**Flapping-wing robot that perches on branches**

**Who and why**
- University robotics labs and their teaching workshops study how a bird-like flyer can land, rest and leave again. Students fly it, crash it and mend it with hand tools.
- We expect to sell 5 a year.

**What it must do**
- Fly by flapping its wings, of 1.5 m span, at up to about 4 m/s.
- Aim at a level branch by itself in the last metre and land at up to 3 m/s.
- Hold round branches of 40 to 70 mm with rough bark. The grip must use no battery power.
- Let go on command within 30 s.

**Limits**
- Mass 700 g, ready to fly.
- No longer than 1.2 m, for the transport case.
- Landing blow: 150 N.
- Dry halls and calm, dry days outdoors.
- Loss of the radio link must stop the wings.
- Whatever meets the branch must come off with hand tools.

**What it must fit**
- Battery: the labs' 14.8 V packs, 26 x 58 x 22 mm, 56 g, with XT30 plug. Drive power 150 W.
- Launcher: a level peg 9.5 mm in diameter, with an upright cross pin 2.5 mm thick and 12 mm long, 25 mm behind its tip. The robot sits on it nose up by 20 degrees and reaches 4 m/s in 1 m.
- Tracking cameras: three infrared lamps, at least 200 mm apart.

**Maker**
- A small-batch robotics firm with machining, sheet and tube work, welding, casting, moulding, printing, textiles and electronics, in house or at regular suppliers.

# The design

**What the landing and the wings ask**

The robot weighs 0.7 x 9.81 = 6.9 N. Each wing carries half of that at about 0.37 m from its hinge, which is 1.3 N m. The downstroke does most of the lifting, so I count on twice that, about 2.5 N m. The other hard case is the 150 N landing blow. Everything else is a matter of grams.

**Flapping**

One servo per wing would let me steer with the wings. But 25 degrees each way at 5.5 beats a second peaks at 25 x 2 pi x 5.5 = 860 deg/s, and a 2 N m mini servo turns at 450. So one 150 W brushless motor drives both wings through a crankshaft, which also keeps them in step.

At 1,130 rpm/V the motor idles at 16,700 rpm. Under load I count on about 13,900, so 5.5 beats a second need 42:1. A single stage from an 11-tooth pinion would take a 462-tooth wheel, 231 mm across at module 0.5. Two stages, 11:77 and 12:72, fit between the side plates. The crank then gives 2.9 N m rated and 4.0 peak. With a throw of 12 and a rocker arm of 28, that is 2.9 / 24 x 28 = 3.4 N m a wing at mid-stroke, and 4.7 at peak.

At peak each link pulls 4.0 / 0.024 = 167 N. It acts 14.5 mm outside the middle of the crank bearing, so the 4.98 mm journal sees 2.4 N m of bending, or 200 MPa, besides 2 N m of torque. That calls for hardened and tempered 42CrMo4, turned and ground. Cranks, rockers and hinge blocks are milled from 7075. The wheels are 7075 too, hobbed and hard anodised. The gears run open in grease, which dry air allows.

The wing spar is a 6 x 4 carbon tube: 4,700 N mm on 17 mm³ is 276 MPa. Ribs are straight 2 mm carbon rods, each bent to camber by a bowstring, so no curved mould is needed. Ripstop nylon goes on top.

**A frame that is also the circuit board**

Two plates stand 20 mm apart and carry the gear bearings. A closed shell would protect more, but it adds mass and hides what students should see. Fingers can still reach the turning gears and cranks, so safe handling is missed here: thin clear covers must shut them off, at the cost of some grams. How they clear the swinging links, the leads and the folding leg has to be worked out. The right plate is the FR4 main board itself, which saves a separate one. The left plate, like most other flat pieces, is routed from 1.5 mm phenolic laminate, at about half the density of aluminium. Routing needs no die for five sets a year; it asks for rounded inner corners, and bearing seats are reamed. Brackets, clamps and fittings are sintered in PA12, with 0.3 mm of play in loose or bonded seats.

A 10 x 8 carbon boom runs back to the tail. The elevator's outermost point is 936 mm behind the crankshaft, and the nose reaches about 150 ahead of it.

**Gripping before it bounces off**

A servo-driven gripper is the obvious choice. Closing through 62 degrees at 450 deg/s takes 0.14 s, and at 3 m/s the robot travels 0.4 m in that time. So a stretched spring shuts two jaws. Open, its line lies 1.5 mm past the jaw pivots, and 149 N x 1.52 mm = 0.23 N m holds each jaw back. The branch strikes the jaws' inner lobes, and they snap over. On a 52 mm branch the spring pulls 83 N at 14.7 mm: 1.2 N m a jaw, with no current. Four steel spikes and a soft silicone band add hold. A hand trips the open jaws just as a branch does, so a staple of 2 mm spring wire locks them whenever the robot is handled. Its two legs, 31 mm apart, pass through the left claw plate, one into each jaw, 9.6 mm from the pivot. They reach 5 mm in, short of the claw spring, and stand 25 mm out; bent 1 mm too wide, they press on their holes with about 4 N each, which keeps the staple in. Their play of 0.2 mm lets a jaw turn by 1.2 degrees, and the spring lies 4 degrees past centre, so the jaws stay open. A squeeze of 20 N at a jaw's tip, 74 mm out, loads a leg with 20 x 74 / 9.6 = 154 N, or 49 MPa in shear. The staple is a loose tool on a red ribbon, so the model shows only its holes. It comes out last at the launcher.

Opening can be slow. On the way the spring's moment peaks at 1.3 N m a jaw, and two cords pull the horns at a lever of about 31 mm: 2 x 1.3 / 0.031 = 84 N. A small gearmotor with a lead screw inside the leg tube gives 140 N. At 2.8 mm/s its 55 mm stroke takes 20 s. The slider then runs home without the cords, so that the jaws are free to snap again.

**A hip that survives 150 N**

The leg tube passes 41 mm from the hip's axis, beside the servo that aims it. The blow therefore makes 150 x 0.041 = 6.15 N m, against a servo of 2.0 N m peak. A spring soft enough to protect the servo would give way under aiming loads, and one stiff enough to take the blow would stall it. A hard stop alone would let the gears be driven backward all the way there.

I use both a slip clutch and a stop. Disc springs squeeze the left hip plate between the servo's horn and a steel shoe: 2 faces x 0.28 x 400 N x 8 mm = 1.8 N m. When it slips, the leg folds until a heel on its clamp lies on the boom, 45 mm behind the axis. The heel takes 6,150 / 45 = 137 N, and at the frame's rear clamp the boom sees about 6,750 / 58 mm³ = 116 MPa.

As an upper bound for holding, I put the robot's whole weight on a 70 mm branch with the leg level: 6.9 x 0.225 = 1.55 N m. That is just over the servo's rated 1.5 and below the slip. Held for long, it may overheat the servo, so this stays open: the moment in the perched pose has to be worked out, and if it is above 1.5, the hip needs a stronger servo.

**Tail**

The elevator has 0.087 m². At 4 m/s and a lift coefficient of 1 it feels 0.8 N at 0.25 m, or 0.21 N m, and the tail's own weight adds about 0.05. Its micro servo gives 0.25 rated and 0.5 peak, so that much is for short corrections. The fin's 0.037 m² asks under 0.1 N m. Its servo works through a push wire from an 11 mm arm to a 17.25 mm one, which gives 0.25 x 17.25 / 11 = 0.39 N m. If the fin is blocked, the servo can break the rudder's printed arm: at peak, 45 N x 13 mm on 5.4 mm³ is about 110 MPa, more than PA12 bears. The arm must become wider and thicker.

**Bought parts and wiring**

Motor, servos, gearmotor, bearings, ball links, carbon rods, computer, radio and line sensor are bought. The drive draws 150 / 14.8 = 10 A, behind a 12 A fuse; a 5 A fuse guards the regulators. Tail leads run inside the boom. The leg has one eight-way plug. Servo and module plugs at different supply voltages have different numbers of ways.

**Assembly and service**

Gears and motor go onto the left plate first, then spacers, wing hinges and boom, and the board closes the frame. The cranks are then pressed on, outside the plates. The reopening drive is rigged as a cartridge and slides into the leg tube from the rear. The clutch is set on a torque gauge before it meets the servo. The leg comes off with two hip screws, its spring and its plug.

**Check against the brief**

The model below still lacks the clear covers, the reshaped jaws, the stronger rudder arm and the mass cut; all four hold up its release.

- Span 1.5 m: met, 1,500 mm with the wings flat.
- Length 1.2 m: met, about 1,090 mm.
- Mass 700 g: missed. My tally is about 775 g, still to be weighed. The hip's bound then rises to 7.6 x 0.225 = 1.7 N m, close under the slip. At least 75 g must come out, plus what the covers add; what leg, wheels and steel screws can spare without losing strength has to be worked out.
- Flight at 4 m/s: to be tested. About 0.42 m² of wing gives 4 N at a lift coefficient of 1, so flapping must supply the rest. At full power the pack lasts 6.7 Wh / 150 W = 2.7 minutes.
- Aiming: to be tested, in halls and in daylight, with the line sensor and the hip at 450 deg/s.
- Landing blow of 150 N: to be tested. The sums cover clutch, heel and boom. Only friction in the leg clamp keeps the tube from sliding back, and its grip must be worked out against 150 N. The clutch's friction is assumed, and wear of 0.01 mm shifts the slip by about 4%, so it needs gauging in service. At 3 m/s the body brings about 2.6 J. The clutch takes 1.8 N m x 1.29 rad = 2.3 J, and the heel meets the rest.
- Branches of 40 to 70 mm: missed at both ends unless the spikes bite well, and to be tested in between. Perching may ask about 1.6 N m. I estimate 1.6 to 2.9 on 45 to 52 mm, but only 0.8 to 1.9 at 40 and from 54 up, depending on how the spikes bite. This is the weakest point. Jaws and spikes must be reshaped until even the low estimate passes 1.6 N m from 40 to 70 mm, and then be tested on rough bark over that whole range; a stronger spring would also load the gearmotor more.
- Grip without power: met by the spring. The hip servo still needs current to hold the body's angle.
- Letting go within 30 s: met, 20 s. It takes another 20 s before the claw can snap again.
- Radio loss: not shown yet. The receiver's failsafe is meant to stop the drives through the main board; that must be tried with the transmitter switched off.
- Battery: met; the pack lies across the nose and plugs into an XT30 socket.
- Launcher: met, with a 10 mm bore for the 9.5 mm peg, a 3 mm slot for its 2.5 mm pin, and a tilt of 20 degrees.
- Lamps: met, two about 270 mm apart at the nose and one at the tail.
- Hand tools: met; spikes, pads with their band, and the whole leg come off with screws. The gearbox needs a puller for the pressed cranks, and taking the wings off means peeling their cloth from the launch bracket.

design.py (build123d, millimetres) builds the pieces and their assembly, and ends with product, the parts list, where each made piece names the folder of its shop programs. Its other words: bodies: what moves as one, the first standing still; joins: how the copies of a body hold; joints: a tree, each at 0 in the pose drawn; holds_by: the pair that keeps a setting, or hand, or load; stops: copies that meet at the end of a range; loops: pins that close a linkage; couples: gears, screws, belts and cables; followers: pushed along until they touch; springs: their two ends; cables: drawn only; order: each copy with the way it comes from, and how far; show: about six seconds of the product at work; slack: loose by nature, but captive; slings: cloth or cord fast to two bodies; yearly: how many are made in a year; spec: the ratings, loads, sizes and flows of such a product; drives: what moves each axis; tools: tool points with their payload; balances: it walks, flies, swims or balances. Part 1 of 4:

FILE: design.py
"""A flapping-wing robot of 1.5 m span that lands on a branch and holds on with one claw.

Body coordinates: x forward along the boom, y to the left, z up, origin on the crankshaft.
"""

import math

from build123d import *


# ---------------------------------------------------------------- pose
HEIGHT, PITCH = 534.3, 33
DIHEDRAL = 30  # wings at the top of their stroke
LEG_DOWN, LEG_LEVEL = 36, 4  # leg tube below the boom; the same at the top of its 90 degrees, where the shut claw just clears the frame
LEG_FOLDED = 110  # the same where a landing has folded the leg onto its stop
JAW_ANGLE = 6  # gripping edge against the leg tube, on a branch
ELEVATOR_DOWN = 4

# ---------------------------------------------------------------- stock and fits
PLATE, BOARD = 1.5, 1.6
CLOTH, TAPE = 0.3, 0.2
M2_CLEAR, M3_CLEAR = 2.2, 3.2
PRINT_PLAY = 0.3  # on the diameter or width of a printed seat, bonded or loose
M2_PRINTED, M3_PRINTED = 2 + PRINT_PLAY, 3 + PRINT_PLAY
PRESS = 0.03  # interference of a pressed seat
PLAY = 0.05  # running clearance
SPLIT = 0.3  # each half of a clamp stands back from the middle by this
SLIT = 1.2  # of a one-piece clamp
LEAD_IN = 0.3
PILOT_PLAY = 0.02  # of a journal or spigot that slips into its seat
THIN_NUT = 1.5
WASHERS = {2: (5, 0.3), 3: (7, 0.5)}  # outside, thickness
PITCHES = {1.6: 0.35, 2: 0.4, 3: 0.5}

# ---------------------------------------------------------------- gearing, 42:1
FAST_MODULE, PINION_TEETH, MID_TEETH, FAST_SHIFT = 0.5, 11, 77, 0.4
SLOW_MODULE, SHAFT_TEETH, OUTPUT_TEETH, SLOW_SHIFT = 0.8, 12, 72, 0.35
BACKLASH = 0.04  # taken off each tooth; both wheels are hard anodised, and both meshes run in molybdenum grease
MID_X = SLOW_MODULE * (SHAFT_TEETH + OUTPUT_TEETH) / 2
MOTOR_X = MID_X + FAST_MODULE * (PINION_TEETH + MID_TEETH) / 2
CRANK_BEARING, SHAFT_BEARING = (5, 11, 5, 12.5, 1), (4, 8, 3, 9.2, 0.6)  # F685, MF84: bore, outside, width, flange, its thickness
HIP_BEARING, TAIL_BEARING, TENDON_BEARING = (3, 8, 3, 9.2, 0.6), (3, 7, 3), (2, 6, 3)  # MF83, 683, 692
BEARING_SEATS, HIP_SEAT = (11.04, 8.04), 8.04  # the flanged bearings are bonded in the plates
CRANK_JOURNAL, SHAFT_JOURNAL = CRANK_BEARING[0] - PILOT_PLAY, SHAFT_BEARING[0] - PILOT_PLAY  # the side plates slip on and off with their bearings
WHEEL_SEAT, WHEEL_PIN, WHEEL_COLLAR = 6, 2, 7  # bore of both wheels; the output wheel's cross pin, and the collar that it is pressed against
OUTPUT_Y, OUTPUT_FACE, OUTPUT_HUB, OUTPUT_LENGTH, OUTPUT_PIN_Z, OUTPUT_SPOKES, OUTPUT_RIM = -8, 6, 12, 10, 8, 7, 25
MID_Y, MID_FACE, MID_HUB, MID_LENGTH, MID_SPOKES, MID_RIM = 8.5, 4, 11, 5, 6, 16.5
SHAFT_TEETH_Y, SHAFT_FACE, SHAFT_BARREL, SHAFT_SHOULDER = -8.5, 7, 7.5, 5.2
PINION_Y, PINION_FACE, PINION_BORE = 4.5, 4.5, 2.98
MOTOR_D, MOTOR_LENGTH, MOTOR_BASE, MOTOR_SHAFT, MOTOR_Y, MOTOR_HOLES = 28, 28, 7, 3, 2, 19  # 28 mm outrunner, M3 face holes
MOUNT_PLATE, MOUNT_HUB, MOUNT_BORE, MOUNT_LEG = 2, 25, 7, 6
MOTOR_BOSS, MOUNT_SEAT, MOUNT_SPIGOT = 1.5, 3.5, 1.3  # the motor's boss centres it in the mount, and a spigot on each leg the mount in the frame plate
MOUNT_LEGS = [(3, 17), (3, -17), (18, 0)]  # from the motor's axis

# ---------------------------------------------------------------- frame
INSIDE = 10  # inner faces of board and frame plate from the middle
SPACER_D, SPACER_THREAD = 4.5, 7
TOP_Z, STALK_X, STALK_W, STALK_TOP = 41, 20, 5.4, 46
MARKER_TOPS = (74, 86)
BOOM_CLAMPS, CLAMP_SCREW_Z, CLAMP_W, CLAMP_H = (-35.5, -87), 8.5, 8, 23
SPRING_POST = (-35.5, -29)
GUARD_POSTS = [(36.5, -30), (90.5, -23), (130.5, 38)]
TRAY_POSTS = [(81, 38), GUARD_POSTS[2]]
PLAIN_POSTS = [SPRING_POST, (0, TOP_Z), TRAY_POSTS[0]]
BLOCK_HOLES = [(-STALK_X, TOP_Z), (STALK_X, TOP_Z)]
DOWEL, DOWEL_SEAT, DOWEL_LENGTH, DOWEL_DROP = 2, 2.02, 6, 5  # under each screw of a hinge block
DOWEL_HOLES = [(x, z - DOWEL_DROP) for x, z in BLOCK_HOLES]
CLAMP_HOLES = [(x, z) for x in BOOM_CLAMPS for z in (CLAMP_SCREW_Z, -CLAMP_SCREW_Z)]
MOTOR_WINDOW = 34
# Outlines are corners (x, y, radius).
FRAME_BELLY = [(-23, 43, 4), (-47, 17, 70), (-76, 12, 20), (-91, 12, 1.5), (-91, -12, 1.5), (-62, -11, 55), (-35.5, -35, 4), (-17, -10, 30),
               (19, -10, 30), (33, -34, 4), (108, -34, 72), (140.5, 11, 10), (140.5, 42, 4), (67, 42, 2), (66, 38, 2), (23.5, 38, 2)]
FRAME_WINDOWS = [[(-76, 2.3, 1.1), (-39.5, 2.3, 1.5), (-39.5, 21.5, 1.5), (-55, 12.5, 40), (-76, 7.5, 1.1)],
                 [(-76, -2.3, 1.1), (-76, -7, 1.1), (-58, -8, 40), (-39.5, -22.5, 1.5), (-39.5, -2.3, 1.5)],
                 [(-31.5, 2.3, 1.5), (-9, 2.3, 2), (-6.5, 9, 5), (-14, 20, 8), (-31.5, 20, 1.5)],
                 [(-31.5, -2.3, 1.5), (-31.5, -22, 1.2), (-21, -9.5, 25), (-9.5, -6, 1.5), (-9.5, -2.3, 1.5)],
                 [(-32, 24.5, 1.1), (-23, 24.5, 1.1), (-23, 35.5, 1.1)],
                 [(7, 7.5, 1.5), (38, 7.5, 2), (41, 15, 2), (29, 21, 15), (13, 19.5, 12)],
                 [(9.5, -4, 4), (27, -4, 4), (27, 4, 4), (9.5, 4, 4)],
                 [(20, -7.5, 1.1), (34, -22, 1.1), (34, -8, 1.5)],
                 [(38.5, -14, 1.1), (38.5, -26, 1.5), (49, -26, 2), (54, -21.5, 1.1), (45, -19, 15)],
                 [(63, -25.5, 1.1), (87, -25.5, 3), (77.5, -5, 1.5), (73, -17, 20)],
                 [(80, -2, 1.5), (91, -21, 3), (110, -15, 40), (123, -2, 1.1)],
                 [(90, 33, 1.1), (124, 11.5, 1.5), (127, 17, 2), (132, 18, 1.5), (132, 33, 1.5)],
                 [(90, 26, 1.1), (90, 6.5, 1.1), (121, 6.5, 1.1)]]
FRAME_EYE = (0, 15, 11)  # round window over the crankshaft
GUARD_EDGE = [(31.5, -27, 3), (43, -40, 10), (112, -40, 78), (146, 8, 25), (146, 42, 10), (126, 42, 4), (126, 34, 4), (135.5, 33, 3), (135.5, 12, 15),
              (119, -17, 60), (95, -24, 3), (91, -17, 3), (85, -22, 3), (85, -28, 2), (45, -29, 10), (36, -24.5, 3)]
GUARD_HOLE = 4
GUARD_HOLES = [(49, -36), (58, -36.5), (67, -36.5), (76, -36), (85, -35), (94, -33), (103, -29.5), (111.5, -25), (119, -19.5), (126, -13),
               (132, -5.5), (137.5, 2.5), (141, 11.5), (142, 21), (142, 30.5)]
BATTERY, BATTERY_X, TIE_Y = (26, 58, 22), 127, 18  # 4S 450 mAh, across the nose
DECK_Z, DECK, DECK_W, TRAY_BOSS = 42.2, 1.6, 44, 7.5
MARKER_ROD, MARKER_AT = 260, (144, 45)
MARKER_D, MARKER_LENGTH = 5, 12
COMPUTER, COMPUTER_AT, HEADER_AT = 40, (106, 14), (106, 2.2)
CONTROLLER, CONTROLLER_AT = (28, 14, 5.5), (91.5, 0)
RECEIVER, RECEIVER_X = (30, 16, 5), -75
NAVIGATOR, NAVIGATOR_AT = (34, 24, 6), (46, 38)
XT30, XT30_AT = (10.2, 5.2, 16), (81, 14)  # plug and socket together
XT30_PINS, POWER_PADS = [(XT30_AT[0] - 2.5, XT30_AT[1]), (XT30_AT[0] + 2.5, XT30_AT[1])], [(78.6, 3), (83.4, 3)]  # minus, plus
GH_PITCH, GH_ENDS, GH_DEPTH, GH_HIGH = 1.25, 3.25, 4.25, 6  # JST GH, plugged
SOCKETS = {"nose markers": (110, 37.5, 0, 2), "throttle": (122, 3, 0, 2), "receiver": (-35.5, 17.5, 90, 5),
           "navigation": (96, 37.5, 0, 4), "elevator": (-35.5, 0, 90, 3), "rudder": (-35.5, -15.2, 90, 3), "tail marker": (-35.5, -23, 90, 2),
           "leg": (-80.5, 0, 90, 8)}  # x, z, turned by, ways

# ---------------------------------------------------------------- flapping linkage
THROW, BALL_Y, ROCKER_ARM, HINGE_Z = 12, 26, 28, 50  # the wings swing from 30 up to 20 down
CRANK_Y, CRANK_T, CRANK_HUB, CRANK_END, CRANK_BOSS, CRANK_BORE, CRANK_CROSS_PIN = 14.5, 6, 12, 7.5, 5.5, 4.96, 1.5
BALL_D, BALL_LENGTH, EYE_D, EYE_W, ROD_END_LENGTH, STUD = 6.5, 7, 9, 3.2, 18, 30  # M3 ball links
HINGE_PIN, HINGE_SEAT, BUSH_D, BLOCK_T, BLOCK_BOSS = 3, 2.98, 4.5, 6, 9
ROCKER_T, ROCKER_LEG, ROCKER_END, SOCKET_W, SOCKET_D, SOCKET_FROM = 8, 4.4, 62, 8.4, 6.05, 38
PINCH_LUG, PINCH_SCREW, PINCH_SLIT, PINCH_FROM = 7.6, (5, 57), 1.5, 46  # the socket's clamp: 0.16 N m on its screw holds 1.5 N m on the spar
KNUCKLE_PLAY = 0.1
KNUCKLE_OUT = STALK_X - BLOCK_T / 2 - KNUCKLE_PLAY  # outer face of the rear knuckle
KNUCKLE_IN = KNUCKLE_OUT - ROCKER_LEG - KNUCKLE_PLAY  # outer face of the front knuckle
CHEEK = 7

# ---------------------------------------------------------------- wings: x forward, y along the spar
HALF_SPAN, SPAR_D, SPAR_BORE = 750, 6, 4
ROD_D, BOW_D = 2, 1.5
CAMBER, RIB_Z = 1150, 5  # radius of the ribs, and their crest over the spar's axis
RIB_STATIONS = [70, 220, 370, 520, 670]
RIB_NOSES, RIB_LENGTHS = [98, 98, 92, 83, 58], [360, 360, 335, 290, 185]
LEADING_EDGE = [(89, 70), (88, 220), (82, 370), (70, 520), (48, 672)]
WING_TIP = [(3, 747), (-18, 736)]
TRAILING_EDGE = [(-125, 662), (-200, 514), (-237, 367), (-253, 217), (-252, 68)]
ROOT_GAP, ROOT_NOTCH = 4.5, (8, 19)  # the marker stalks stand through the notches
GUSSET_FRONT, GUSSET_REAR, GUSSET_Z = -100, -248, 41  # the slack middle of the membrane is a panel of its own
SEAM = 6  # the gusset's allowance under each membrane
TAPE_W, PATCH_W = 18, 36
TAPES = {70: [(0, 85), (0, -8), (1, 85), (1, -8), (4, -46)], 55: [(2, -11)], 40: [(2, 59), (3, 50), (3, -10)],
         155: [(0, -92), (1, -92), (2, -80)], 135: [(3, -62)]}  # length: (rib, front end)
PATCHES = [(2, 77), (3, 68), (4, 38)]
TIP_PATCH = [(37, 688.5), (2, 746), (-17, 735), (8, 688.5)]
ROOT_PATCH, ROOT_PATCH_AT = (46, 14), (-145, 19)
BRACKET_RING, BRACKET_W, SADDLE = 8.6, 8, (12, 6)
FORK_W, FORK_T, FORK_REACH = 5, 1.5, 13  # the root bracket straddles the rocker, and so sets the wing's angle
CAP_D, CAP_LENGTH = 3.8, 6
# A bowstring runs from each rib's cap under the spar to an anchor, and bends the rib with some 20 N.
STRING_D, STRING_ANCHORS = 0.6, [-85, -85, -73, -56, -40]
STRING_EYE, STRING_LUG, STRING_DROP, KING_POST = 1.2, 3, 2.7, 5  # its eyes lie this far under the rib, and under the spar

# ---------------------------------------------------------------- boom and launch bracket
BOOM_D, BOOM_BORE, BOOM_FRONT, BOOM_LENGTH = 10, 8, -31.5, 466
LAUNCH_X, LAUNCH_W, LAUNCH_SCREW_Z = -245, 16, -9
STUB_D, STUB_BORE, STUB_LENGTH, STUB_RISE, STUB_AT, STUB_SLOT = 12, 10, 60, 20, (5, 14), (3, 15)

# ---------------------------------------------------------------- tail: from the elevator's pivot
TAIL_X = -522
MICRO_SERVO, MICRO_SHAFT, MICRO_TAB, MICRO_HOLES, MICRO_TAB_Z = (23.5, 8, 17), 5.5, 4.5, 28.5, 12  # case; its shaft from one end
MICRO_HORN_Z, MICRO_HORN_T, MICRO_HORN_SCREW, MICRO_HORN_ARM = 5.5, 1.6, 7, 11  # outer face over the case
TAIL_BLOCK, TAIL_HALF, TAIL_FRONT, TAIL_REAR = 6.5, 12, 52, -12.5
TAIL_WAY = 6  # the tail leads leave the boom's open end through a shaft this wide
TAIL_SCREWS = [(x, y) for x in (47, 27, -9) for y in (8, -8)]
YOKE_T, YOKE_IN, YOKE_OUT, YOKE_THROAT = 7, 14, 19, -17
HORN_SCREW_SEAT = YOKE_IN - MICRO_HORN_T + 6  # an M1.6 x 6 takes the horn's whole thickness
YOKE_REAR = [(-50, 17.5), (-60, 7)]
RUDDER_SERVO_X, RUDDER_X = -24, -43
ELEVATOR_APEX, ELEVATOR_CORNER, ELEVATOR_TIP, SIDE_ROD_FROM, CENTRE_ROD_FROM = -37, (-298, 230), -414, 7, -47
BOW_X, BOW_R = -314, 630
FITTING_D, CROSS_DROP = 8, 2.8
RUDDER_Z, RUDDER_HUB_TOP, RUDDER_HUB, RUDDER_BLADE = 6.6, 20, 8, (28, 5)  # the pivot's two nuts set the hub's end play
FIN_FOOT, FIN_TOP, FIN_TAIL, FIN_STRUT_X = (-7, 14), (-296, 214), (-365, 11), -255  # from the rudder's pivot
WIRE_D, WIRE_BEND, WIRE_RISE, WIRE_TAIL = 1, 1.5, 5, 2
WIRE_LAND = 0.6  # both of its holes are countersunk down to this, so that a Z-bend rocks through

# ---------------------------------------------------------------- hip: from its axis
HIP_X, HIP_DROP, HIP_HALF, HIP_SCREW_Z, HIP_CLAMP = -104, 35, 20.5, 9, (16, 26)
HORN_HOLES, HORN_T, HORN_ARM, HORN_HUB = (8, 14), 2.5, 17, 7.8
# A dry slip clutch guards the servo: disc springs squeeze the left plate between the horn and a shoe, and two lock nuts set it to slip at 1.8 N m
CLUTCH_EYE, CLUTCH_BORE, CLUTCH_SLOT, SHOE_W, SHOE_T = 25, 8, 3.4, 13, 0.8
DISC_SPRING, DISC_SPRING_FREE, DISC_SPRING_FITTED, DISC_SPRINGS = (8, 3.2, 0.5), 0.7, 0.62, 3  # outside, bore, thickness; heights; in series on each screw
HEEL_W, HEEL_H, HEEL_SADDLE = 10, 6, 1  # the leg clamp's heel lands on the boom, behind the leg tube
SERVO, SERVO_TOP, SERVO_Y, SERVO_TAB, SERVO_TAB_T = (15, 35.5, 29.5), 8.5, -12, 6.5, 2.5
SERVO_SCREW_X, SERVO_SCREW_Z = 4, (12, -30.5)
THIGH, THIGH_W, THIGH_TOP, THIGH_BOTTOM, THIGH_SCREW_Z = 41, 21, 17, -55.5, -52
PIVOT_PLATE_Y, NUT_TRAP, NUT_TRAP_DEPTH = -16, 3.8, 2.6
LEG_REACH, TUBE_D, TUBE_BORE, TUBE_LENGTH = 163, 15, 13, 155
LEAD_TIES, LEAD_TIE_W = (-92, -118), 2.5  # from the claw
LEG_SPRING_D, LEG_SPRING_WIRE, LEG_SPRING_LENGTH, TETHER_D, TETHER_X = 6.5, 0.6, 44, 0.8, 14
LEG_SPRING_FREE, LEG_SPRING_COILS = 34, 41

# ---------------------------------------------------------------- claw: from the middle between the jaw pivots
JAW_PIVOT, JAW_HALF, JAW_WASHER, JAW_EYE = 25, INSIDE, 0.5, 3.1
JAW_OPEN, JAW_SHUT = 57.5, -4.5  # open, the spring lies 4 degrees past centre
LOCK_AT = (-1.5, 15.5)  # here a loose staple of 2 mm wire passes through claw plate and open jaws, and locks them for handling
HOLDER_X, HOLDER_TOP, HOLDER_SCREW, TUBE_END = (-30, -14), 14.6, (-23.5, 10.3), -18
JAW_SPACER_D = 5
SPRING_EYE, TENDON_EYE, SPIKE_AT, PAD_SCREW, PAD_PEG = (16, 12), (-23, 22.5), (69.5, -9.5), (49, 4), (34.5, 7, 7.3)
JAW_HOLES = [(6, 6.5, 8.5), (16, 5.5, 5.5), (25, 7, 7.5), PAD_PEG, (43, 6, 5.5), (53.5, 2, 2.2), (-7.3, -13.3, 3), (-25.3, 25.4, 2)]
JAW_KNEE, JAW_CURVE, JAW_TIP = 59.5, 32, (71.8, -19)  # the gripping edge
JAW_FRONT = [(-13, -1, 25), (-11, -23.5, 0.8), (-3.5, -16.5, 15), (0, -6, 10), (6, 0, 10), (JAW_KNEE, 0, JAW_CURVE), (*JAW_TIP, 1), (74.3, -17.3, 1), (72.8, -13, 6),
             (73.5, -8, 3), (68, -4.5, 6), (55, 9.5, 45), (18, 16, 60), (-15, 23.5, 30), (-24.5, 28.5, 2.5)]
JAW_WINDOW = [(-20.5, 22, 1.1), (-8.5, 3, 1.1), (-3, 12.5, 14), (11, 14.8, 1.1)]
PAD_FROM, PAD_ARC, PAD_T, PAD_CHEEK = 31, 28, 1.5, 2  # a pad follows the jaw's curve for 28 degrees
# Silicone of Shore 00-30. It is 104 long between the pads, which open to 100, so it never pulls on the open jaws.
BAND_T, BAND_W, BAND_FREE, BAND_FOLD = 1.5, 19, 104, 2.5
CLAW_SPRING_D, CLAW_SPRING_WIRE, CLAW_SPRING_FREE, CLAW_SPRING_COILS = 14, 2, 54, 18
CLAW_TIE, TIE_T, TIE_W, TIE_TAIL, HOOK_R = 3.7, 1.2, 4.8, 6, 1.05  # each tie is drawn up with the jaws shut, until the spring's hook lies this far from its spacer's axis
# The spikes close behind the branch and draw it against pads and spring; as drawn, they lie in a branch of 52.
SPIKE_D, SPIKE_LENGTH, SPIKE_POINT, SPIKE_TIP, SPIKE_OUT, SPIKE_AIM, STOPPER = 1, 14, 2, 0.2, 11, -160, (5, 6)
CLAW_STANDOFF = (5, 20)  # across its flats, long
SENSOR_Y, SENSOR_WALL, SENSOR_STANDOFF, SENSOR_SCREWS, BRACKET_T = -29, -29, 15, [(-7, 11), (-7, -11)], 2
# The reopening drive inside the tube
AXLE_X, TENDON_HOLE_X, VIEW_HOLES, VIEW_D = -40.5, -36.5, (-110, -100), 7
DIVERTER_X, DIVERTER_D, RAIL_W, RAIL_IN, RAIL_TAPER = (-50, -33), TUBE_BORE - 0.4, 5, 4.9, 0.8
PULLEY_AT, CORD_WAY = (1.5, 3.6), 1.4  # each tendon runs in a closed groove round its bearing
SLIDER_D, SLIDER_LENGTH, SLIDER_HOME, SLIDER_TRAVEL, TENDON_AT = 12.7, 12, -52, 55, (2.8, 3.4)
NUT_D, NUT_SEAT, NUT_FLANGE, NUT_RECESS, NUT_FLANGE_T = 4.5, 4.4, 6.5, 6.6, 1.5
GROOVE_W, GROOVE_FLOOR, TENDON_HOLE = RAIL_W + 0.3, RAIL_IN - 0.15, 1.2
BEAD_D, BEAD_LENGTH = 2.2, 1.8  # each tendon ends in a knot inside a crimped bead; the slider draws the beads back, and runs home along the tendons without them
MOTOR_HOLDER_X, MOTOR_HOLDER_D, MOTOR_HOLDER_LENGTH, MOTOR_HOLDER_SCREW = -135, 12.9, 14, 9  # the tube's bore is as true as its mandrel
RAIL_SOCKET, RAIL_SOCKET_W, RAIL_SOCKET_IN = 2.5, RAIL_W + 0.2, 3.9
GEARMOTOR_CLEAR, GEARMOTOR_TURN, HOLDER_THREAD = 1.8, 120, 4.7
THRUST_D, THRUST_T, THRUST_BORE, THRUST_SEAT, THRUST_NUT = 6, 2.8, 6.1, 6.5, (5.5, 3)
GEARMOTOR_D, GEARMOTOR_FLATS, GEARMOTOR_LENGTH, GEARMOTOR_HOLE, GEARBOX_LENGTH, GEARBOX_PILOT = 12, 10, 24, 4.5, 9, (6, 0.6)  # N20
LEAD_SCREW, LEAD_SCREW_LENGTH, LEAD = 3, 84, 2  # four starts: the stroke takes 20 s
SWITCH, SWITCH_RISE, SWITCH_Y, SWITCH_SEAT, PLUNGER_D = (4.5, 3, 3), 1.2, 4.2, 1.6, 1.8

UP = (Align.CENTER, Align.CENTER, Align.MIN)
DOWN = (Align.CENTER, Align.CENTER, Align.MAX)


# ================================================================ shapes and places that many pieces use
def turned(point, angle):
    """A point of the plane, turned about the origin."""
    c, s = math.cos(math.radians(angle)), math.sin(math.radians(angle))
    return (point[0] * c - point[1] * s, point[0] * s + point[1] * c)


def outline(corners):
    """The face inside a ring of corners (x, y) or (x, y, radius); radii shrink where two would overlap."""
    points, count = [Vector(*c[:2]) for c in corners], len(corners)
    ways = [(points[(k + 1) % count] - points[k]).normalized() for k in range(count)]
    room = [(points[(k + 1) % count] - points[k]).length for k in range(count)]
    turns = [math.acos(max(-1, min(1, ways[k - 1].dot(ways[k])))) for k in range(count)]
    asked = [(c[2] if len(c) > 2 else 0) * math.tan(turn / 2) for c, turn in zip(corners, turns)]
    reach = list(asked)
    for k in sorted(range(count), key=lambda k: asked[k]):
        for side, other in ((k, (k + 1) % count), (k - 1, k - 1)):
            reach[k] = min(reach[k], max(room[side] - reach[other], min(asked[k], room[side] / 2)))
    edges = []
    for k in range(count):
        start, end, following = points[k] - ways[k - 1] * reach[k], points[k] + ways[k] * reach[k], points[(k + 1) % count] - ways[k] * reach[(k + 1) % count]
        if reach[k] > 1e-6:
            edges.append(Edge.make_tangent_arc(start, ways[k - 1], end))
        if (following - end).length > 1e-6:
            edges.append(Edge.make_line(end, following))
    face = Face(Wire(edges))
    return face if face.normal_at().Z > 0 else -face


def both_sides(corners):
    """Corners above the x axis, followed by their mirror images."""
    return [*corners, *[(c[0], -c[1], *c[2:]) for c in reversed(corners) if c[1]]]


def flat_plate(edge, windows=(), holes=(), thickness=PLATE):
    """A plate on z = 0 with its windows and its holes (x, y, diameter)."""
    with BuildPart() as plate:
        with BuildSketch():
            add(outline(edge))
            for window in windows:
                add(outline(window), mode=Mode.SUBTRACT)
            for x, y, d in holes:
                with Locations((x, y)):
                    Circle(d / 2, mode=Mode.SUBTRACT)
        extrude(amount=thickness)
    return plate.part


def sized(places, d):
    return [(x, y, d) for x, y in places]


def stepped(steps, bore=0, lead_in=LEAD_IN):
    """Half the section of a round piece along z, from steps (diameter, from, to), chamfered at both ends."""
    points = [(d / 2, z) for d, start, end in steps for z in (start, end)]
    (r0, z0), (r1, z1) = points[0], points[-1]
    ends = ([(r0 - lead_in, z0), (r0, z0 + lead_in)], [(r1, z1 - lead_in), (r1 - lead_in, z1)]) if lead_in else ([(r0, z0)], [(r1, z1)])
    return [(bore / 2, z0), *ends[0], *points[1:-1], *ends[1], (bore / 2, z1)]


def round_piece(section):
    with BuildPart() as piece:
        with BuildSketch(Plane.XZ):
            add(outline(section))
        revolve(axis=Axis.Z)
    return piece.part


def tube(d, length, bore=0):
    with BuildPart() as piece:
        with BuildSketch():
            Circle(d / 2)
            if bore:
                Circle(bore / 2, mode=Mode.SUBTRACT)
        extrude(amount=length)
    return piece.part


def gear_tip(module, teeth, shift):
    return module * (teeth + 2 + 2 * shift)


def gear_outline(module, teeth, shift):
    """Involute teeth of 20 degrees, the first on +x."""
    pressure = math.radians(20)
    pitch, tip = module * teeth / 2, gear_tip(module, teeth, shift) / 2
    base, root = pitch * math.cos(pressure), tip - 2.25 * module
    thickness = module * (math.pi / 2 + 2 * shift * math.tan(pressure)) - BACKLASH

    def half(r):
        angle = math.acos(min(1, base / r))
        return math.degrees(thickness / 2 / pitch + math.tan(pressure) - pressure - math.tan(angle) + angle)

    foot, step, edges = max(base, root), 360 / teeth, []
    for k in range(teeth):
        at = lambda r, side, more=0: turned((r, 0), k * step + side * half(r) + more)
        flank = (foot, (foot + tip) / 2, tip)
        edges += [Edge.make_three_point_arc(*[at(r, -1) for r in flank]), Edge.make_line(at(tip, -1), at(tip, 1)),
                  Edge.make_three_point_arc(*[at(r, 1) for r in flank[::-1]]), Edge.make_line(at(root, 1), at(root, -1, step))]
        if foot > root:
            edges += [Edge.make_line(at(foot, 1), at(root, 1)), Edge.make_line(at(root, -1, step), at(foot, -1, step))]
    return Face(Wire(edges))


def aimed(origin, way, x=None):
    """The place whose z points along way."""
    return Plane(origin, x_dir=x, z_dir=way).location


def across(x, y, z, side=-1):
    """The place whose z points to the right (-1) or to the left (1); a plate on the right keeps its y upward."""
    return Pos(x, y, z) * Rot(-90 * side, 0, 0)


def forward(x, y=0, z=0):
    """The place whose z points forward and whose y stays."""
    return Pos(x, y, z) * Rot(0, 90, 0)


# ================================================================ standard parts
def make_screw(d, length, kind="pan"):
    """ISO 7045 pan head, ISO 7380 button head or ISO 4762 cap screw."""
    head, high = {"pan": {2: (4, 1.6)}, "button": {3: (5.7, 1.65)}, "cap": {1.6: (3, 1.6), 2: (3.8, 2), 3: (5.5, 3)}}[kind][d]
    crown = {"pan": [(head / 2, 0.7), (head * 0.3, high)], "button": [(head / 2, 0.25), (head * 0.38, high - 0.5), (head * 0.2, high)], "cap": [(head / 2, high - 0.2), (head / 2 - 0.2, high)]}[kind]
    with BuildPart() as screw:
        add(round_piece([(0, -length), (d * 0.38, -length), (d / 2, d * 0.12 - length), (d / 2, 0), (head / 2, 0), *crown, (0, high)]))
        with BuildSketch(Plane.XY.offset(high)):
            if kind == "pan":
                Rectangle(d, d / 4)
                Rectangle(d / 4, d)
            else:
                RegularPolygon(d / 3, 6, major_radius=False)
        extrude(amount=-high * 0.55, mode=Mode.SUBTRACT)
    return screw.part


def make_set_screw(length):
    """ISO 4026 M3."""
    with BuildPart() as screw:
        add(round_piece([(0, -length), (1.15, -length), (1.5, 0.35 - length), (1.5, 0), (0, 0)]))
        with BuildSketch():
            RegularPolygon(0.75, 6, major_radius=False)
        extrude(amount=-1.5, mode=Mode.SUBTRACT)
    return screw.part


def make_nut(d, high=None, collar=0):
    """ISO 4032, or ISO 4035 when thin, or ISO 10511 with its nylon collar."""
    flats, usual = {2: (4, 1.6), 3: (5.5, 2.4)}[d]
    with BuildPart() as nut:
        with BuildSketch():
            RegularPolygon(flats / 2, 6, major_radius=False)
        extrude(amount=high or usual)
        if collar:
            Cylinder(flats / 2 - 0.15, usual + collar, align=UP)
        Cylinder(d / 2, 20, mode=Mode.SUBTRACT)
    return nut.part


def make_washer(d):
    """ISO 7089."""
    outside, thickness = WASHERS[d]
    return tube(outside, thickness, d + 0.2)


def make_standoff(flats, length, thread):
    with BuildPart() as standoff:
        with BuildSketch():
            RegularPolygon(flats / 2, 6, major_radius=False)
            Circle(thread / 2, mode=Mode.SUBTRACT)
        extrude(amount=length)
    return standoff.part


def make_bearing(bore, d, width, flange=0, lip=0):
    """The outer ring with its shields; z = 0 is under the flange, or the end face."""
    with BuildPart() as ring:
        with Locations((0, 0, -lip)):
            Cylinder(d / 2, width, align=UP)
            if flange:
                Cylinder(flange / 2, lip, align=UP)
            Cylinder(bore / 2 + 0.75, width, align=UP, mode=Mode.SUBTRACT)
            for z in (0, width):
                with Locations((0, 0, z)):
                    Cylinder(d / 2 - 0.5, 0.4, mode=Mode.SUBTRACT)
    return ring.part


def make_inner_ring(bore, d, width, flange=0, lip=0):
    return round_piece(stepped([(bore + 1.4, -lip, width - lip)], bore, 0))


def make_led():
    with BuildPart() as led:
        add(round_piece([(0, 0), (1.9, 0), (1.9, 1), (1.5, 1), (1.5, 5.2, 1.45), (0, 5.2)]))
        Box(3, 0.5, 4, align=DOWN)
    return led.part


def boxed(length, width, high, edge=1):
    """A bought module in its case or sleeve, standing on z = 0."""
    with BuildPart() as module:
        with BuildSketch():
            RectangleRounded(length, width, edge)
        extrude(amount=high)
    return module.part


# ================================================================ frame
def frame_edge(tops):
    """The outline of board and frame plate, whose outer stalks end at tops."""
    w, floor = STALK_W / 2, 24.5
    stalks = [(STALK_X + w, tops[1], 1), (STALK_X - w, tops[1], 1), (STALK_X - w, floor, 4), (w, floor, 4), (w, STALK_TOP, 1), (-w, STALK_TOP, 1),
              (-w, floor, 4), (w - STALK_X, floor, 4), (w - STALK_X, tops[0], 1), (-w - STALK_X, tops[0], 1)]
    return [(-w - STALK_X, *FRAME_BELLY[0][1:]), *FRAME_BELLY[1:-1], (STALK_X + w, *FRAME_BELLY[-1][1:]), *stalks]


FRAME_SCREWS = [*GUARD_POSTS, *PLAIN_POSTS, *BLOCK_HOLES, *CLAMP_HOLES]
FRAME_HOLES = [FRAME_EYE, (0, 0, BEARING_SEATS[0]), (MID_X, 0, BEARING_SEATS[1]), *sized(FRAME_SCREWS, M2_CLEAR), *sized(DOWEL_HOLES, DOWEL_SEAT)]
MOUNT_SCREWS = [(MOTOR_X + x, z) for x, z in MOUNT_LEGS]


def make_main_board():
    """The right side of the frame is the circuit board."""
    return flat_plate(frame_edge(MARKER_TOPS), FRAME_WINDOWS, [*FRAME_HOLES, (MOTOR_X, 0, MOTOR_WINDOW), *sized(XT30_PINS, 2.7), *sized(POWER_PADS, 1.45)], BOARD)


def make_frame_plate():
    holes = [(MOTOR_X, 0, 24), (MOTOR_X - 10, 28, 11), (MOTOR_X + 5, 29, 11), (MOTOR_X + 21, 20, 17), *sized(MOUNT_SCREWS, MOUNT_SEAT)]
    return flat_plate(frame_edge((STALK_TOP, STALK_TOP)), FRAME_WINDOWS, [*FRAME_HOLES, *holes])


def make_nose_guard():
    return flat_plate(GUARD_EDGE, holes=[*sized(GUARD_HOLES, GUARD_HOLE), *sized(GUARD_POSTS, M2_CLEAR)])


def tapped_ends(thread):
    """The room of a hole from side plate to side plate, along z from the middle, tapped from both ends."""
    core = INSIDE - SPACER_THREAD
    return round_piece(stepped([(thread, -INSIDE, -core), (thread - PITCHES[thread], -core, core), (thread, core, INSIDE)], lead_in=0))


def spacer(d, thread):
    hole = Pos(0, 0, INSIDE) * tapped_ends(thread)
    with BuildPart() as piece:
        add(round_piece(stepped([(d, 0, 2 * INSIDE)])))
        add(hole, mode=Mode.SUBTRACT)
    return piece.part


def make_frame_spacer():
    return spacer(SPACER_D, 2)


def make_hinge_block():
    """x across the body, y up from the screws; two of them carry the wings' hinge pin, and their dowels pass its load into the side plates."""
    rise, r, foot, hole = HINGE_Z - TOP_Z, BLOCK_BOSS / 2, -DOWEL_DROP - 2.5, tapped_ends(2)
    with BuildPart() as block:
        with BuildSketch():
            add(outline([(INSIDE, foot, 0.5), (INSIDE, 3, 0.5), (r, 3, 2), (r, rise + r, r), (-r, rise + r, r), (-r, 3, 2), (-INSIDE, 3, 0.5), (-INSIDE, foot, 0.5)]))
            with Locations((0, rise)):
                Circle(HINGE_SEAT / 2, mode=Mode.SUBTRACT)
        extrude(amount=BLOCK_T)
        with Locations(forward(0, 0, BLOCK_T / 2)):
            add(hole, mode=Mode.SUBTRACT)
        with Locations(forward(0, -DOWEL_DROP, BLOCK_T / 2)):
            Cylinder(DOWEL / 2, 2 * INSIDE, mode=Mode.SUBTRACT)
    return block.part


def clamp_half(edge, high, bore, bore_y, holes):
    """Half of a split clamp: z = 0 is the split, and the tube lies along x."""
    with BuildPart() as half:
        with BuildSketch(Plane.XY.offset(SPLIT)):
            add(outline(edge))
            for x, y, d in holes:
                with Locations((x, y)):
                    Circle(d / 2, mode=Mode.SUBTRACT)
        extrude(amount=high - SPLIT)
        with BuildSketch(Plane.YZ):
            with Locations((bore_y, 0)):
                Circle(bore / 2)
        extrude(amount=50, both=True, mode=Mode.SUBTRACT)
    return half.part


def box_corners(x0, x1, y0, y1, radius):
    return [(x0, y0, radius), (x1, y0, radius), (x1, y1, radius), (x0, y1, radius)]


def make_boom_clamp():
    return clamp_half(box_corners(-CLAMP_W / 2, CLAMP_W / 2, -CLAMP_H / 2, CLAMP_H / 2, 1), INSIDE, BOOM_D, 0, sized([(0, CLAMP_SCREW_Z), (0, -CLAMP_SCREW_Z)], M2_PRINTED))


def make_boom():
    return tube(BOOM_D, BOOM_LENGTH, BOOM_BORE)


def make_battery_tray():
    """It hangs on two spacers, carries the battery on its deck and the marker rod in its lip."""
    (rear, z), (front, _) = TRAY_POSTS
    with BuildPart() as tray:
        with BuildSketch(Plane.XZ):
            with Locations(*TRAY_POSTS, MARKER_AT):
                Circle(TRAY_BOSS / 2)
            with Locations(((rear + MARKER_AT[0]) / 2, DECK_Z - 0.7)):
                Rectangle(MARKER_AT[0] - rear, 3)
            with Locations(*TRAY_POSTS):
                Circle((SPACER_D + PRINT_PLAY) / 2, mode=Mode.SUBTRACT)
            with Locations(MARKER_AT):
                Circle((ROD_D + PRINT_PLAY) / 2, mode=Mode.SUBTRACT)
        extrude(amount=INSIDE - PRINT_PLAY / 2, both=True)
        with BuildSketch(Plane.XY.offset(DECK_Z)):
            with Locations((BATTERY_X, 0)):
                Rectangle(BATTERY[0], DECK_W)
        extrude(amount=DECK)
        with BuildSketch(Plane.XY.offset(z)):
            with Locations(((rear + BATTERY_X - BATTERY[0] / 2) / 2 + 1, 0)):
                RectangleRounded(24, 13, 3)
        extrude(amount=10, mode=Mode.SUBTRACT)
    return tray.part


def make_battery():
    with BuildPart() as pack:
        with BuildSketch(Plane.XZ):
            with Locations((0, BATTERY[2] / 2)):
                RectangleRounded(BATTERY[0], BATTERY[2], 2)
        extrude(amount=BATTERY[1] / 2, both=True)
    return pack.part


def make_battery_tie():
    """A cable tie round battery and deck, with its head and tail."""
    w, top = BATTERY[0] / 2, BATTERY[2]
    with BuildPart() as tie:
        with BuildSketch(Plane.XZ):
            add(outline([(-w - 1, -DECK - 1, 1), (w + 1, -DECK - 1, 1), (w + 1, top + 1, 3), (-w - 1, top + 1, 3)]))
            add(outline([(-w, -DECK), (w, -DECK), (w, top, 2), (-w, top, 2)]), mode=Mode.SUBTRACT)
            add(outline(box_corners(w - 7, w - 2.5, top + 0.5, top + 4, 0.5)))
            add(outline([(w - 5, top + 3), (w - 4, top + 3), (w + 3, top + 14), (w + 2, top + 14)]))
        extrude(amount=1.5, both=True)
    return tie.part


def make_companion_computer():
    """A 40 x 40 computer; z = 0 is the foot of its pin header, on the main board's inner face."""
    with BuildPart() as computer:
        with Locations((HEADER_AT[0] - COMPUTER_AT[0], COMPUTER_AT[1] - HEADER_AT[1])):
            Box(20.3, 2.5, 3.5, align=UP)
        with BuildSketch(Plane.XY.offset(3.5)):
            RectangleRounded(COMPUTER, COMPUTER, 2)
        extrude(amount=1.2)
        with Locations((-6, 0, 3.5), (10, -10, 3.5)):
            Box(13, 13, 1.5, align=DOWN)
        with Locations((0, 0, 4.7)):
            Box(15, 15, 1.5, align=UP)
    return computer.part


def make_battery_plug():
    """An XT30 socket with the battery's plug in it."""
    length, width, high = XT30
    with BuildPart() as plug:
        with BuildSketch():
            add(outline(both_sides([(length / 2, width / 2, 0.4), (1.6 - length / 2, width / 2), (-length / 2, 1)])))
        extrude(amount=high)
        with Locations((0, width / 2, high - 2.5), (0, -width / 2, high - 2.5)):
            Box(5, 0.8, 2, mode=Mode.SUBTRACT)
    return plug.part


def make_plug(ways):
    """A JST GH socket with its latching plug in it."""
    length = GH_PITCH * ways + GH_ENDS
    with BuildPart() as plug:
        Box(length, GH_DEPTH, GH_HIGH - 2, align=UP)
        Box(length - 1.5, GH_DEPTH - 1.5, GH_HIGH, align=UP)
        with Locations((0, 1.5)):
            Box(2.5, 1, GH_HIGH - 0.5, align=UP)
    return plug.part


def make_marker_holder():
    """A sleeve for an infrared lamp, with a side hole for its leads."""
    with BuildPart() as holder:
        add(tube(MARKER_D, MARKER_LENGTH, ROD_D + PRINT_PLAY))
        with Locations((0, 0, MARKER_LENGTH)):
            Cylinder((3 + PRINT_PLAY) / 2, 6, align=DOWN, mode=Mode.SUBTRACT)
        with Locations(aimed((0, 0, MARKER_LENGTH - 4.5), (1, 0, 0))):
            Cylinder(0.9, MARKER_D, align=UP, mode=Mode.SUBTRACT)
    return holder.part


# ================================================================ gearbox
def make_flap_motor():
    """The stator of a 28 mm outrunner; z = 0 is its face, and the bell lies toward -z."""
    with BuildPart() as stator:
        boss = (MOUNT_BORE - PILOT_PLAY) / 2
        add(round_piece([(MOTOR_SHAFT / 2 + PLAY, MOTOR_BOSS), (boss, MOTOR_BOSS), (boss, 0), (MOTOR_D / 2 - 1, 0), (MOTOR_D / 2, -1), (MOTOR_D / 2, -MOTOR_BASE), (11, -MOTOR_BASE),
                         (11, 6 - MOTOR_LENGTH), (MOTOR_SHAFT / 2 + PLAY, 6 - MOTOR_LENGTH)]))
        with Locations((0, MOTOR_HOLES / 2), (0, -MOTOR_HOLES / 2)):
            Cylinder(1.5, 5, align=DOWN, mode=Mode.SUBTRACT)
    return stator.part


def make_flap_rotor():
    r, shaft, end = MOTOR_D / 2, MOTOR_SHAFT / 2, PINION_Y + PINION_FACE - MOTOR_Y
    return round_piece([(0, end), (shaft - 0.3, end), (shaft, end - 0.3), (shaft, 5.9 - MOTOR_LENGTH), (11.3, 5.9 - MOTOR_LENGTH), (11.3, -MOTOR_BASE - 0.4),
                        (r, -MOTOR_BASE - 0.4), (r, 4 - MOTOR_LENGTH), (r - 3, -MOTOR_LENGTH), (0, -MOTOR_LENGTH)])


def make_motor_mount():
    """A bridge over the middle wheel: z = 0 is the motor's face, and the legs stand on the frame plate"""
    with BuildPart() as mount:
        with BuildSketch() as web:
            Circle(MOUNT_HUB / 2)
            for x, y in MOUNT_LEGS:
                SlotCenterPoint((x / 2, y / 2), (x, y), MOUNT_LEG)
            fillet([v for v in web.vertices() if abs(math.hypot(v.X, v.Y) - MOUNT_HUB / 2) < 0.01], 2)
            Circle(MOUNT_BORE / 2, mode=Mode.SUBTRACT)
            with Locations((0, MOTOR_HOLES / 2), (0, -MOTOR_HOLES / 2)):
                Circle(M3_CLEAR / 2, mode=Mode.SUBTRACT)
        extrude(amount=MOUNT_PLATE)
        with Locations(*MOUNT_LEGS):
            Cylinder(MOUNT_LEG / 2, INSIDE - MOTOR_Y, align=UP)
            Cylinder((MOUNT_SEAT - PILOT_PLAY) / 2, INSIDE - MOTOR_Y + MOUNT_SPIGOT, align=UP)
            Cylinder(1, INSIDE - MOTOR_Y + MOUNT_SPIGOT, align=UP, mode=Mode.SUBTRACT)
    return mount.part


def make_motor_pinion():
    with BuildPart() as pinion:
        extrude(gear_outline(FAST_MODULE, PINION_TEETH, FAST_SHIFT), amount=PINION_FACE, dir=(0, 0, 1))
        Cylinder(PINION_BORE / 2, PINION_FACE, align=UP, mode=Mode.SUBTRACT)
    return pinion.part


def spoke_windows(hub, rim, spokes, width):
    with BuildSketch() as windows:
        Circle(rim)
        Circle(hub / 2 + 1, mode=Mode.SUBTRACT)
        with PolarLocations(rim / 2, spokes):
            Rectangle(rim + 1, width, mode=Mode.SUBTRACT)
        fillet(windows.vertices(), 1.1)
    return windows.sketch


def make_middle_wheel():
    with BuildPart() as wheel:
        extrude(gear_outline(FAST_MODULE, MID_TEETH, -FAST_SHIFT), amount=MID_FACE, dir=(0, 0, 1))
        extrude(spoke_windows(MID_HUB, MID_RIM, MID_SPOKES, 2.5), amount=MID_FACE, dir=(0, 0, 1), mode=Mode.SUBTRACT)
        Cylinder(MID_HUB / 2, MID_LENGTH, align=UP)
        Cylinder(WHEEL_SEAT / 2, MID_LENGTH, align=UP, mode=Mode.SUBTRACT)
    return wheel.part


def make_output_wheel():
    with BuildPart() as wheel:
        extrude(gear_outline(SLOW_MODULE, OUTPUT_TEETH, -SLOW_SHIFT), amount=OUTPUT_FACE, dir=(0, 0, 1))
        extrude(spoke_windows(OUTPUT_HUB, OUTPUT_RIM, OUTPUT_SPOKES, 3), amount=OUTPUT_FACE, dir=(0, 0, 1), mode=Mode.SUBTRACT)
        Cylinder(OUTPUT_HUB / 2, OUTPUT_LENGTH, align=UP)
        Cylinder(WHEEL_SEAT / 2, OUTPUT_LENGTH, align=UP, mode=Mode.SUBTRACT)
        with Locations(forward(0, 0, OUTPUT_PIN_Z)):
            Cylinder(WHEEL_PIN / 2, OUTPUT_HUB, mode=Mode.SUBTRACT)
    return wheel.part

def pinion_shaft_steps(teeth_d):
    shoulder, end = INSIDE - SHAFT_BEARING[4] - PLAY, INSIDE - SHAFT_BEARING[4] + SHAFT_BEARING[2]
    teeth_end, seat = SHAFT_TEETH_Y + SHAFT_FACE, MID_Y - MID_LENGTH
    return [(SHAFT_JOURNAL, -end, -shoulder), (SHAFT_SHOULDER, -shoulder, SHAFT_TEETH_Y), (teeth_d, SHAFT_TEETH_Y, teeth_end), (SHAFT_BARREL, teeth_end, seat),
            (WHEEL_SEAT + PRESS, seat, MID_Y), (SHAFT_SHOULDER, MID_Y, shoulder), (SHAFT_JOURNAL, shoulder, end)]


def make_pinion_shaft():
    """z runs to the left from the body's middle."""
    with BuildPart() as shaft:
        add(round_piece(stepped(pinion_shaft_steps(SHAFT_BARREL + 0.2))))
        with BuildSketch(Plane.XY.offset(SHAFT_TEETH_Y)):
            add(gear_outline(SLOW_MODULE, SHAFT_TEETH, SLOW_SHIFT))
        extrude(amount=SHAFT_FACE)
    return shaft.part


CRANKSHAFT_SHOULDER, CRANKSHAFT_END = INSIDE - CRANK_BEARING[4] - PLAY, CRANK_Y + CRANK_T
CRANKSHAFT_STEPS = [(CRANK_JOURNAL, -CRANKSHAFT_END, -CRANKSHAFT_SHOULDER), (WHEEL_SEAT + PRESS, -CRANKSHAFT_SHOULDER, OUTPUT_Y + OUTPUT_LENGTH),
                    (WHEEL_COLLAR, OUTPUT_Y + OUTPUT_LENGTH, -OUTPUT_Y), (WHEEL_SEAT, -OUTPUT_Y, CRANKSHAFT_SHOULDER), (CRANK_JOURNAL, CRANKSHAFT_SHOULDER, CRANKSHAFT_END)]
CROSS_PINS = [(-CRANK_Y - CRANK_T / 2, CRANK_CROSS_PIN), (OUTPUT_Y + OUTPUT_PIN_Z, WHEEL_PIN), (CRANK_Y + CRANK_T / 2, CRANK_CROSS_PIN)]  # along the shaft, diameter


def make_crankshaft():
    """Press fits carry the reversing torque, 13 N m at the wheel and 5 at each crank; three cross pins set the phase"""
    with BuildPart() as shaft:
        add(round_piece(stepped(CRANKSHAFT_STEPS)))
        for z, d in CROSS_PINS:
            with Locations(forward(0, 0, z)):
                Cylinder(d / 2, 2 * WHEEL_SEAT, mode=Mode.SUBTRACT)
    return shaft.part


def make_coiled_pin(d, length):
    """ISO 8748, as it sits in its hole."""
    return round_piece(stepped([(d + PRESS, -length / 2, length / 2)], d / 2, 0.15))


def make_crank():
    """The crank pin lies on +y, and the cross pin along x."""
    with BuildPart() as crank:
        with BuildSketch():
            lean = math.degrees(math.asin((CRANK_HUB - CRANK_END) / 2 / THROW))
            (hx, hy), (ex, ey) = turned((CRANK_HUB / 2, 0), lean), turned((CRANK_END / 2, 0), lean)
            Circle(CRANK_HUB / 2)
            with Locations((0, THROW)):
                Circle(CRANK_END / 2)
            add(outline([(hx, hy), (ex, THROW + ey), (-ex, THROW + ey), (-hx, hy)]))
        extrude(amount=CRANK_T)
        boss = BALL_Y - BALL_LENGTH / 2 - CRANK_Y
        with Locations((0, THROW)):
            Cylinder(CRANK_BOSS / 2, boss, align=UP)
            Cylinder(1.5, boss, align=UP, mode=Mode.SUBTRACT)
        Cylinder(CRANK_BORE / 2, CRANK_T, align=UP, mode=Mode.SUBTRACT)
        with Locations(forward(0, 0, CRANK_T / 2)):
            Cylinder(CRANK_CROSS_PIN / 2, 2 * CRANK_HUB, mode=Mode.SUBTRACT)
    return crank.part


def make_rod_end():
    """The eye of a ball link; its shank runs along z, and its bolt along x."""
    with BuildPart() as end:
        with BuildSketch(Plane.YZ):
            Circle(EYE_D / 2)
            Rectangle(4.4, 8, align=(Align.CENTER, Align.MIN))
        extrude(amount=EYE_W / 2, both=True)
        add(round_piece([(0, 6), (1.6, 6), (2.75, 8), (2.75, ROD_END_LENGTH), (1.5, ROD_END_LENGTH), (1.5, 9), (0, 9)]))
        Sphere(BALL_D / 2 + 0.03, mode=Mode.SUBTRACT)
    return end.part


def make_link_ball():
    with BuildPart() as ball:
        Sphere(BALL_D / 2)
        Cylinder(2.2, BALL_LENGTH)
        Cylinder(1.52, BALL_LENGTH, mode=Mode.SUBTRACT)
    return ball.part


KNUCKLES = [(-KNUCKLE_OUT, ROCKER_LEG - KNUCKLE_OUT), (KNUCKLE_IN - ROCKER_LEG, KNUCKLE_IN)]


def rocker_plan():
    (a, b), (c, d) = KNUCKLES
    r, slot, socket = ROCKER_T / 2, (BALL_LENGTH + PLAY) / 2, SOCKET_W / 2
    return outline([(a, -r), (b, -r), (b, 7, 4), (-slot, 22, 4), (-slot, ROCKER_ARM + 6.5, 2), (slot, ROCKER_ARM + 6.5, 2), (slot, 22, 4), (c, 7, 4), (c, -r), (d, -r),
                    (d, 8, 6), (CHEEK, 23.5, 6), (CHEEK, 35, 4), (socket, 41, 4), (socket, 49, 3), (PINCH_LUG, 53, 3), (PINCH_LUG, ROCKER_END, 2),
                    (-socket, ROCKER_END, 0.5), (-socket, 41, 4), (-CHEEK, 35, 4), (-CHEEK, 23.5, 6), (a, 8, 6)])


def make_rocker():
    """A fork on the hinge pin, with the link's clevis in its crotch and a slit socket for the spar; turned round, it serves the other wing."""
    r = ROCKER_T / 2
    with BuildPart() as rocker:
        with BuildSketch():
            add(rocker_plan())
        extrude(amount=r, both=True)
        with BuildSketch(Plane.YZ):
            Circle(r)
            Rectangle(ROCKER_END, ROCKER_T, align=(Align.MIN, Align.CENTER))
            Circle(BUSH_D / 2, mode=Mode.SUBTRACT)
            with Locations((ROCKER_ARM, 0)):
                Circle(1.5, mode=Mode.SUBTRACT)
        extrude(amount=KNUCKLE_OUT, both=True, mode=Mode.INTERSECT)
        with Locations(forward(0, ROCKER_ARM)):
            Cylinder(M3_CLEAR / 2, CHEEK, align=UP, mode=Mode.SUBTRACT)
        with Locations(aimed((0, SOCKET_FROM, 0), (0, 1, 0))):
            Cylinder(SOCKET_D / 2, ROCKER_END, align=UP, mode=Mode.SUBTRACT)
        with Locations(PINCH_SCREW):
            Cylinder(1, ROCKER_T, mode=Mode.SUBTRACT)
            Cylinder(M2_CLEAR / 2, r, align=DOWN, mode=Mode.SUBTRACT)
        with BuildSketch(Plane.YZ):
            SlotCenterPoint((ROCKER_END, 0), (PINCH_FROM, 0), PINCH_SLIT)
        extrude(amount=PINCH_LUG, mode=Mode.SUBTRACT)
    return rocker.part


BUSH_SECTION = stepped([(BUSH_D + PRESS, 0, ROCKER_LEG)], HINGE_PIN + PLAY, 0.2)


def make_hinge_bush():
    return round_piece(BUSH_SECTION)


# ================================================================ wings
SKIN_R = CAMBER + ROD_D / 2  # the membrane's underside
CAMBER_AXIS = Axis((0, 0, -CAMBER), (0, -1, 0))


def skin_height(x):
    return RIB_Z - CAMBER + math.sqrt(SKIN_R**2 - x**2)


def wing_to_body(span, high):
    """(y, z) in the body of a point on the raised left wing."""
    y, z = turned((span, high), DIHEDRAL)
    return y, HINGE_Z + z


GUSSET_TOP = wing_to_body(ROOT_GAP, skin_height(GUSSET_FRONT))[1]
GUSSET_SLOPE = (GUSSET_TOP - GUSSET_Z) / (GUSSET_FRONT - GUSSET_REAR)
GUSSET_STATIONS = [GUSSET_FRONT, (GUSSET_FRONT + GUSSET_REAR) / 2, GUSSET_REAR]


def root_span(x):
    """Where the membrane meets the plane of the gusset."""
    z = GUSSET_Z + GUSSET_SLOPE * (x - GUSSET_REAR)
    return (z - wing_to_body(0, skin_height(x))[1]) / math.sin(math.radians(DIHEDRAL))


def wing_plan():
    """The left membrane seen from above."""
    wide, deep = ROOT_NOTCH
    notches = [(x + way * wide / 2, span) for x in (-STALK_X, STALK_X) for way, span in ((-1, ROOT_GAP), (-1, deep), (1, deep), (1, ROOT_GAP))]
    root = [(x, root_span(x)) for x in GUSSET_STATIONS]
    with BuildSketch() as plan:
        with BuildLine():
            Polyline(root[0], *notches, (LEADING_EDGE[0][0], ROOT_GAP), *LEADING_EDGE, *WING_TIP, *TRAILING_EDGE, root[-1])
            ThreePointArc(*root)
        make_face()
    return plan.sketch


def cambered(plan, radius, thickness):
    """Cloth that follows the ribs' arc, cut to a plan."""
    with BuildPart() as cloth:
        with BuildSketch(Plane.XZ):
            with Locations((0, RIB_Z - CAMBER)):
                Circle(radius + thickness)
                Circle(radius, mode=Mode.SUBTRACT)
        extrude(amount=-HALF_SPAN)
        extrude(plan, amount=50, both=True, mode=Mode.INTERSECT)
    return cloth.part


def mirrored(shape):
    with BuildPart() as other:
        add(mirror(shape, Plane.XZ, mode=Mode.PRIVATE))
    return other.part


def make_left_membrane():
    return cambered(wing_plan(), SKIN_R, CLOTH)


def make_right_membrane():
    return mirrored(make_left_membrane())


def make_gusset():
    """x runs forward from the trailing edge; the membranes are sewn onto its top."""
    stretch = math.hypot(1, GUSSET_SLOPE)
    edge = [((x - GUSSET_REAR) * stretch, wing_to_body(root_span(x), skin_height(x))[0] + SEAM) for x in GUSSET_STATIONS]
    with BuildPart() as gusset:
        with BuildSketch():
            with BuildLine():
                ThreePointArc(*edge)
                ThreePointArc(*[(x, -y) for x, y in edge])
                for x, y in edge[::2]:
                    Line((x, y), (x, -y))
            make_face()
        extrude(amount=CLOTH)
    return gusset.part


def make_spar():
    return tube(SPAR_D, HALF_SPAN - SOCKET_FROM, SPAR_BORE)


def make_rib(length):
    """A straight carbon rod, bent by its bowstring; it runs back from its nose."""
    with BuildPart() as rib:
        with BuildSketch(Plane.YZ):
            Circle(ROD_D / 2)
        revolve(axis=CAMBER_AXIS, revolution_arc=math.degrees(length / CAMBER))
    return rib.part


def make_rib_tape(length, width=TAPE_W):
    """Adhesive ripstop that goes round a rib and lies on the membrane on both sides."""
    r = ROD_D / 2
    with BuildPart() as tape:
        with BuildSketch(Plane.YZ):
            add(outline([(-width / 2, r), (-r, r), (-r, -r, r), (r, -r, r), (r, r), (width / 2, r), (width / 2, r - TAPE), (r + TAPE, r - TAPE),
                         (r + TAPE, -r - TAPE, r + TAPE), (-r - TAPE, -r - TAPE, r + TAPE), (-r - TAPE, r - TAPE), (-width / 2, r - TAPE)]))
        revolve(axis=CAMBER_AXIS, revolution_arc=math.degrees(length / CAMBER))
    return tape.part


def make_left_tip_patch():
    """It lies on the membrane and closes round the end of the spar."""
    with BuildPart() as patch:
        add(cambered(outline(TIP_PATCH), SKIN_R - TAPE, TAPE))
        with BuildSketch(Plane.XZ.offset(-TIP_PATCH[1][1] + 6)):
            r, top = SPAR_D / 2, skin_height(0) - TAPE / 2
            add(outline([(-r - TAPE, top), (-r, top), (-r, -r, r), (r, -r, r), (r, top), (r + TAPE, top), (r + TAPE, -r - TAPE, r + TAPE), (-r - TAPE, -r - TAPE, r + TAPE)]))
        extrude(amount=30)
    return patch.part


def make_right_tip_patch():
    return mirrored(make_left_tip_patch())


def make_root_patch():
    with BuildPart() as patch:
        with BuildSketch(Plane.YZ):
            with Locations((0, ROD_D / 2 - TAPE / 2)):
                Rectangle(ROOT_PATCH[1], TAPE)
        revolve(axis=CAMBER_AXIS, revolution_arc=math.degrees(ROOT_PATCH[0] / CAMBER))
    return patch.part


def string_lug():
    """An eye for the bowstring, along z through the origin; its foot points to -x."""
    with BuildPart() as lug:
        with BuildSketch():
            Circle(STRING_LUG / 2)
            Rectangle(STRING_LUG / 2, STRING_LUG, align=(Align.MAX, Align.CENTER))
            Circle(STRING_EYE / 2, mode=Mode.SUBTRACT)
        extrude(amount=STRING_LUG / 2, both=True)
    return lug.part


def rib_groove():
    with BuildSketch(Plane.YZ) as groove:
        with Locations((0, 1)):
            SlotCenterToCenter(2, ROD_D + PRINT_PLAY, rotation=90)
    return groove.sketch


def make_rib_bracket():
    """A ring on the spar; the rib lies in the groove of its saddle, the membrane is bonded on top, and the bowstring passes below."""
    top, lug, groove = RIB_Z + ROD_D / 2 - 0.02, string_lug(), rib_groove()
    with BuildPart() as bracket:
        with BuildSketch(Plane.XZ):
            Circle(BRACKET_RING / 2)
        extrude(amount=BRACKET_W / 2, both=True)
        with BuildSketch(Plane.XZ):
            add(outline([(-3, 0), (3, 0), (SADDLE[0] / 2, 3), (SADDLE[0] / 2, top), (-SADDLE[0] / 2, top), (-SADDLE[0] / 2, 3)]))
        extrude(amount=SADDLE[1] / 2, both=True)
        with Locations(forward(0, 0, -KING_POST)):
            add(lug)
        Cylinder((SPAR_D + PRINT_PLAY) / 2, BRACKET_W, rotation=(90, 0, 0), mode=Mode.SUBTRACT)
        extrude(Pos(0, 0, RIB_Z) * groove, amount=SADDLE[0], both=True, mode=Mode.SUBTRACT)
    return bracket.part
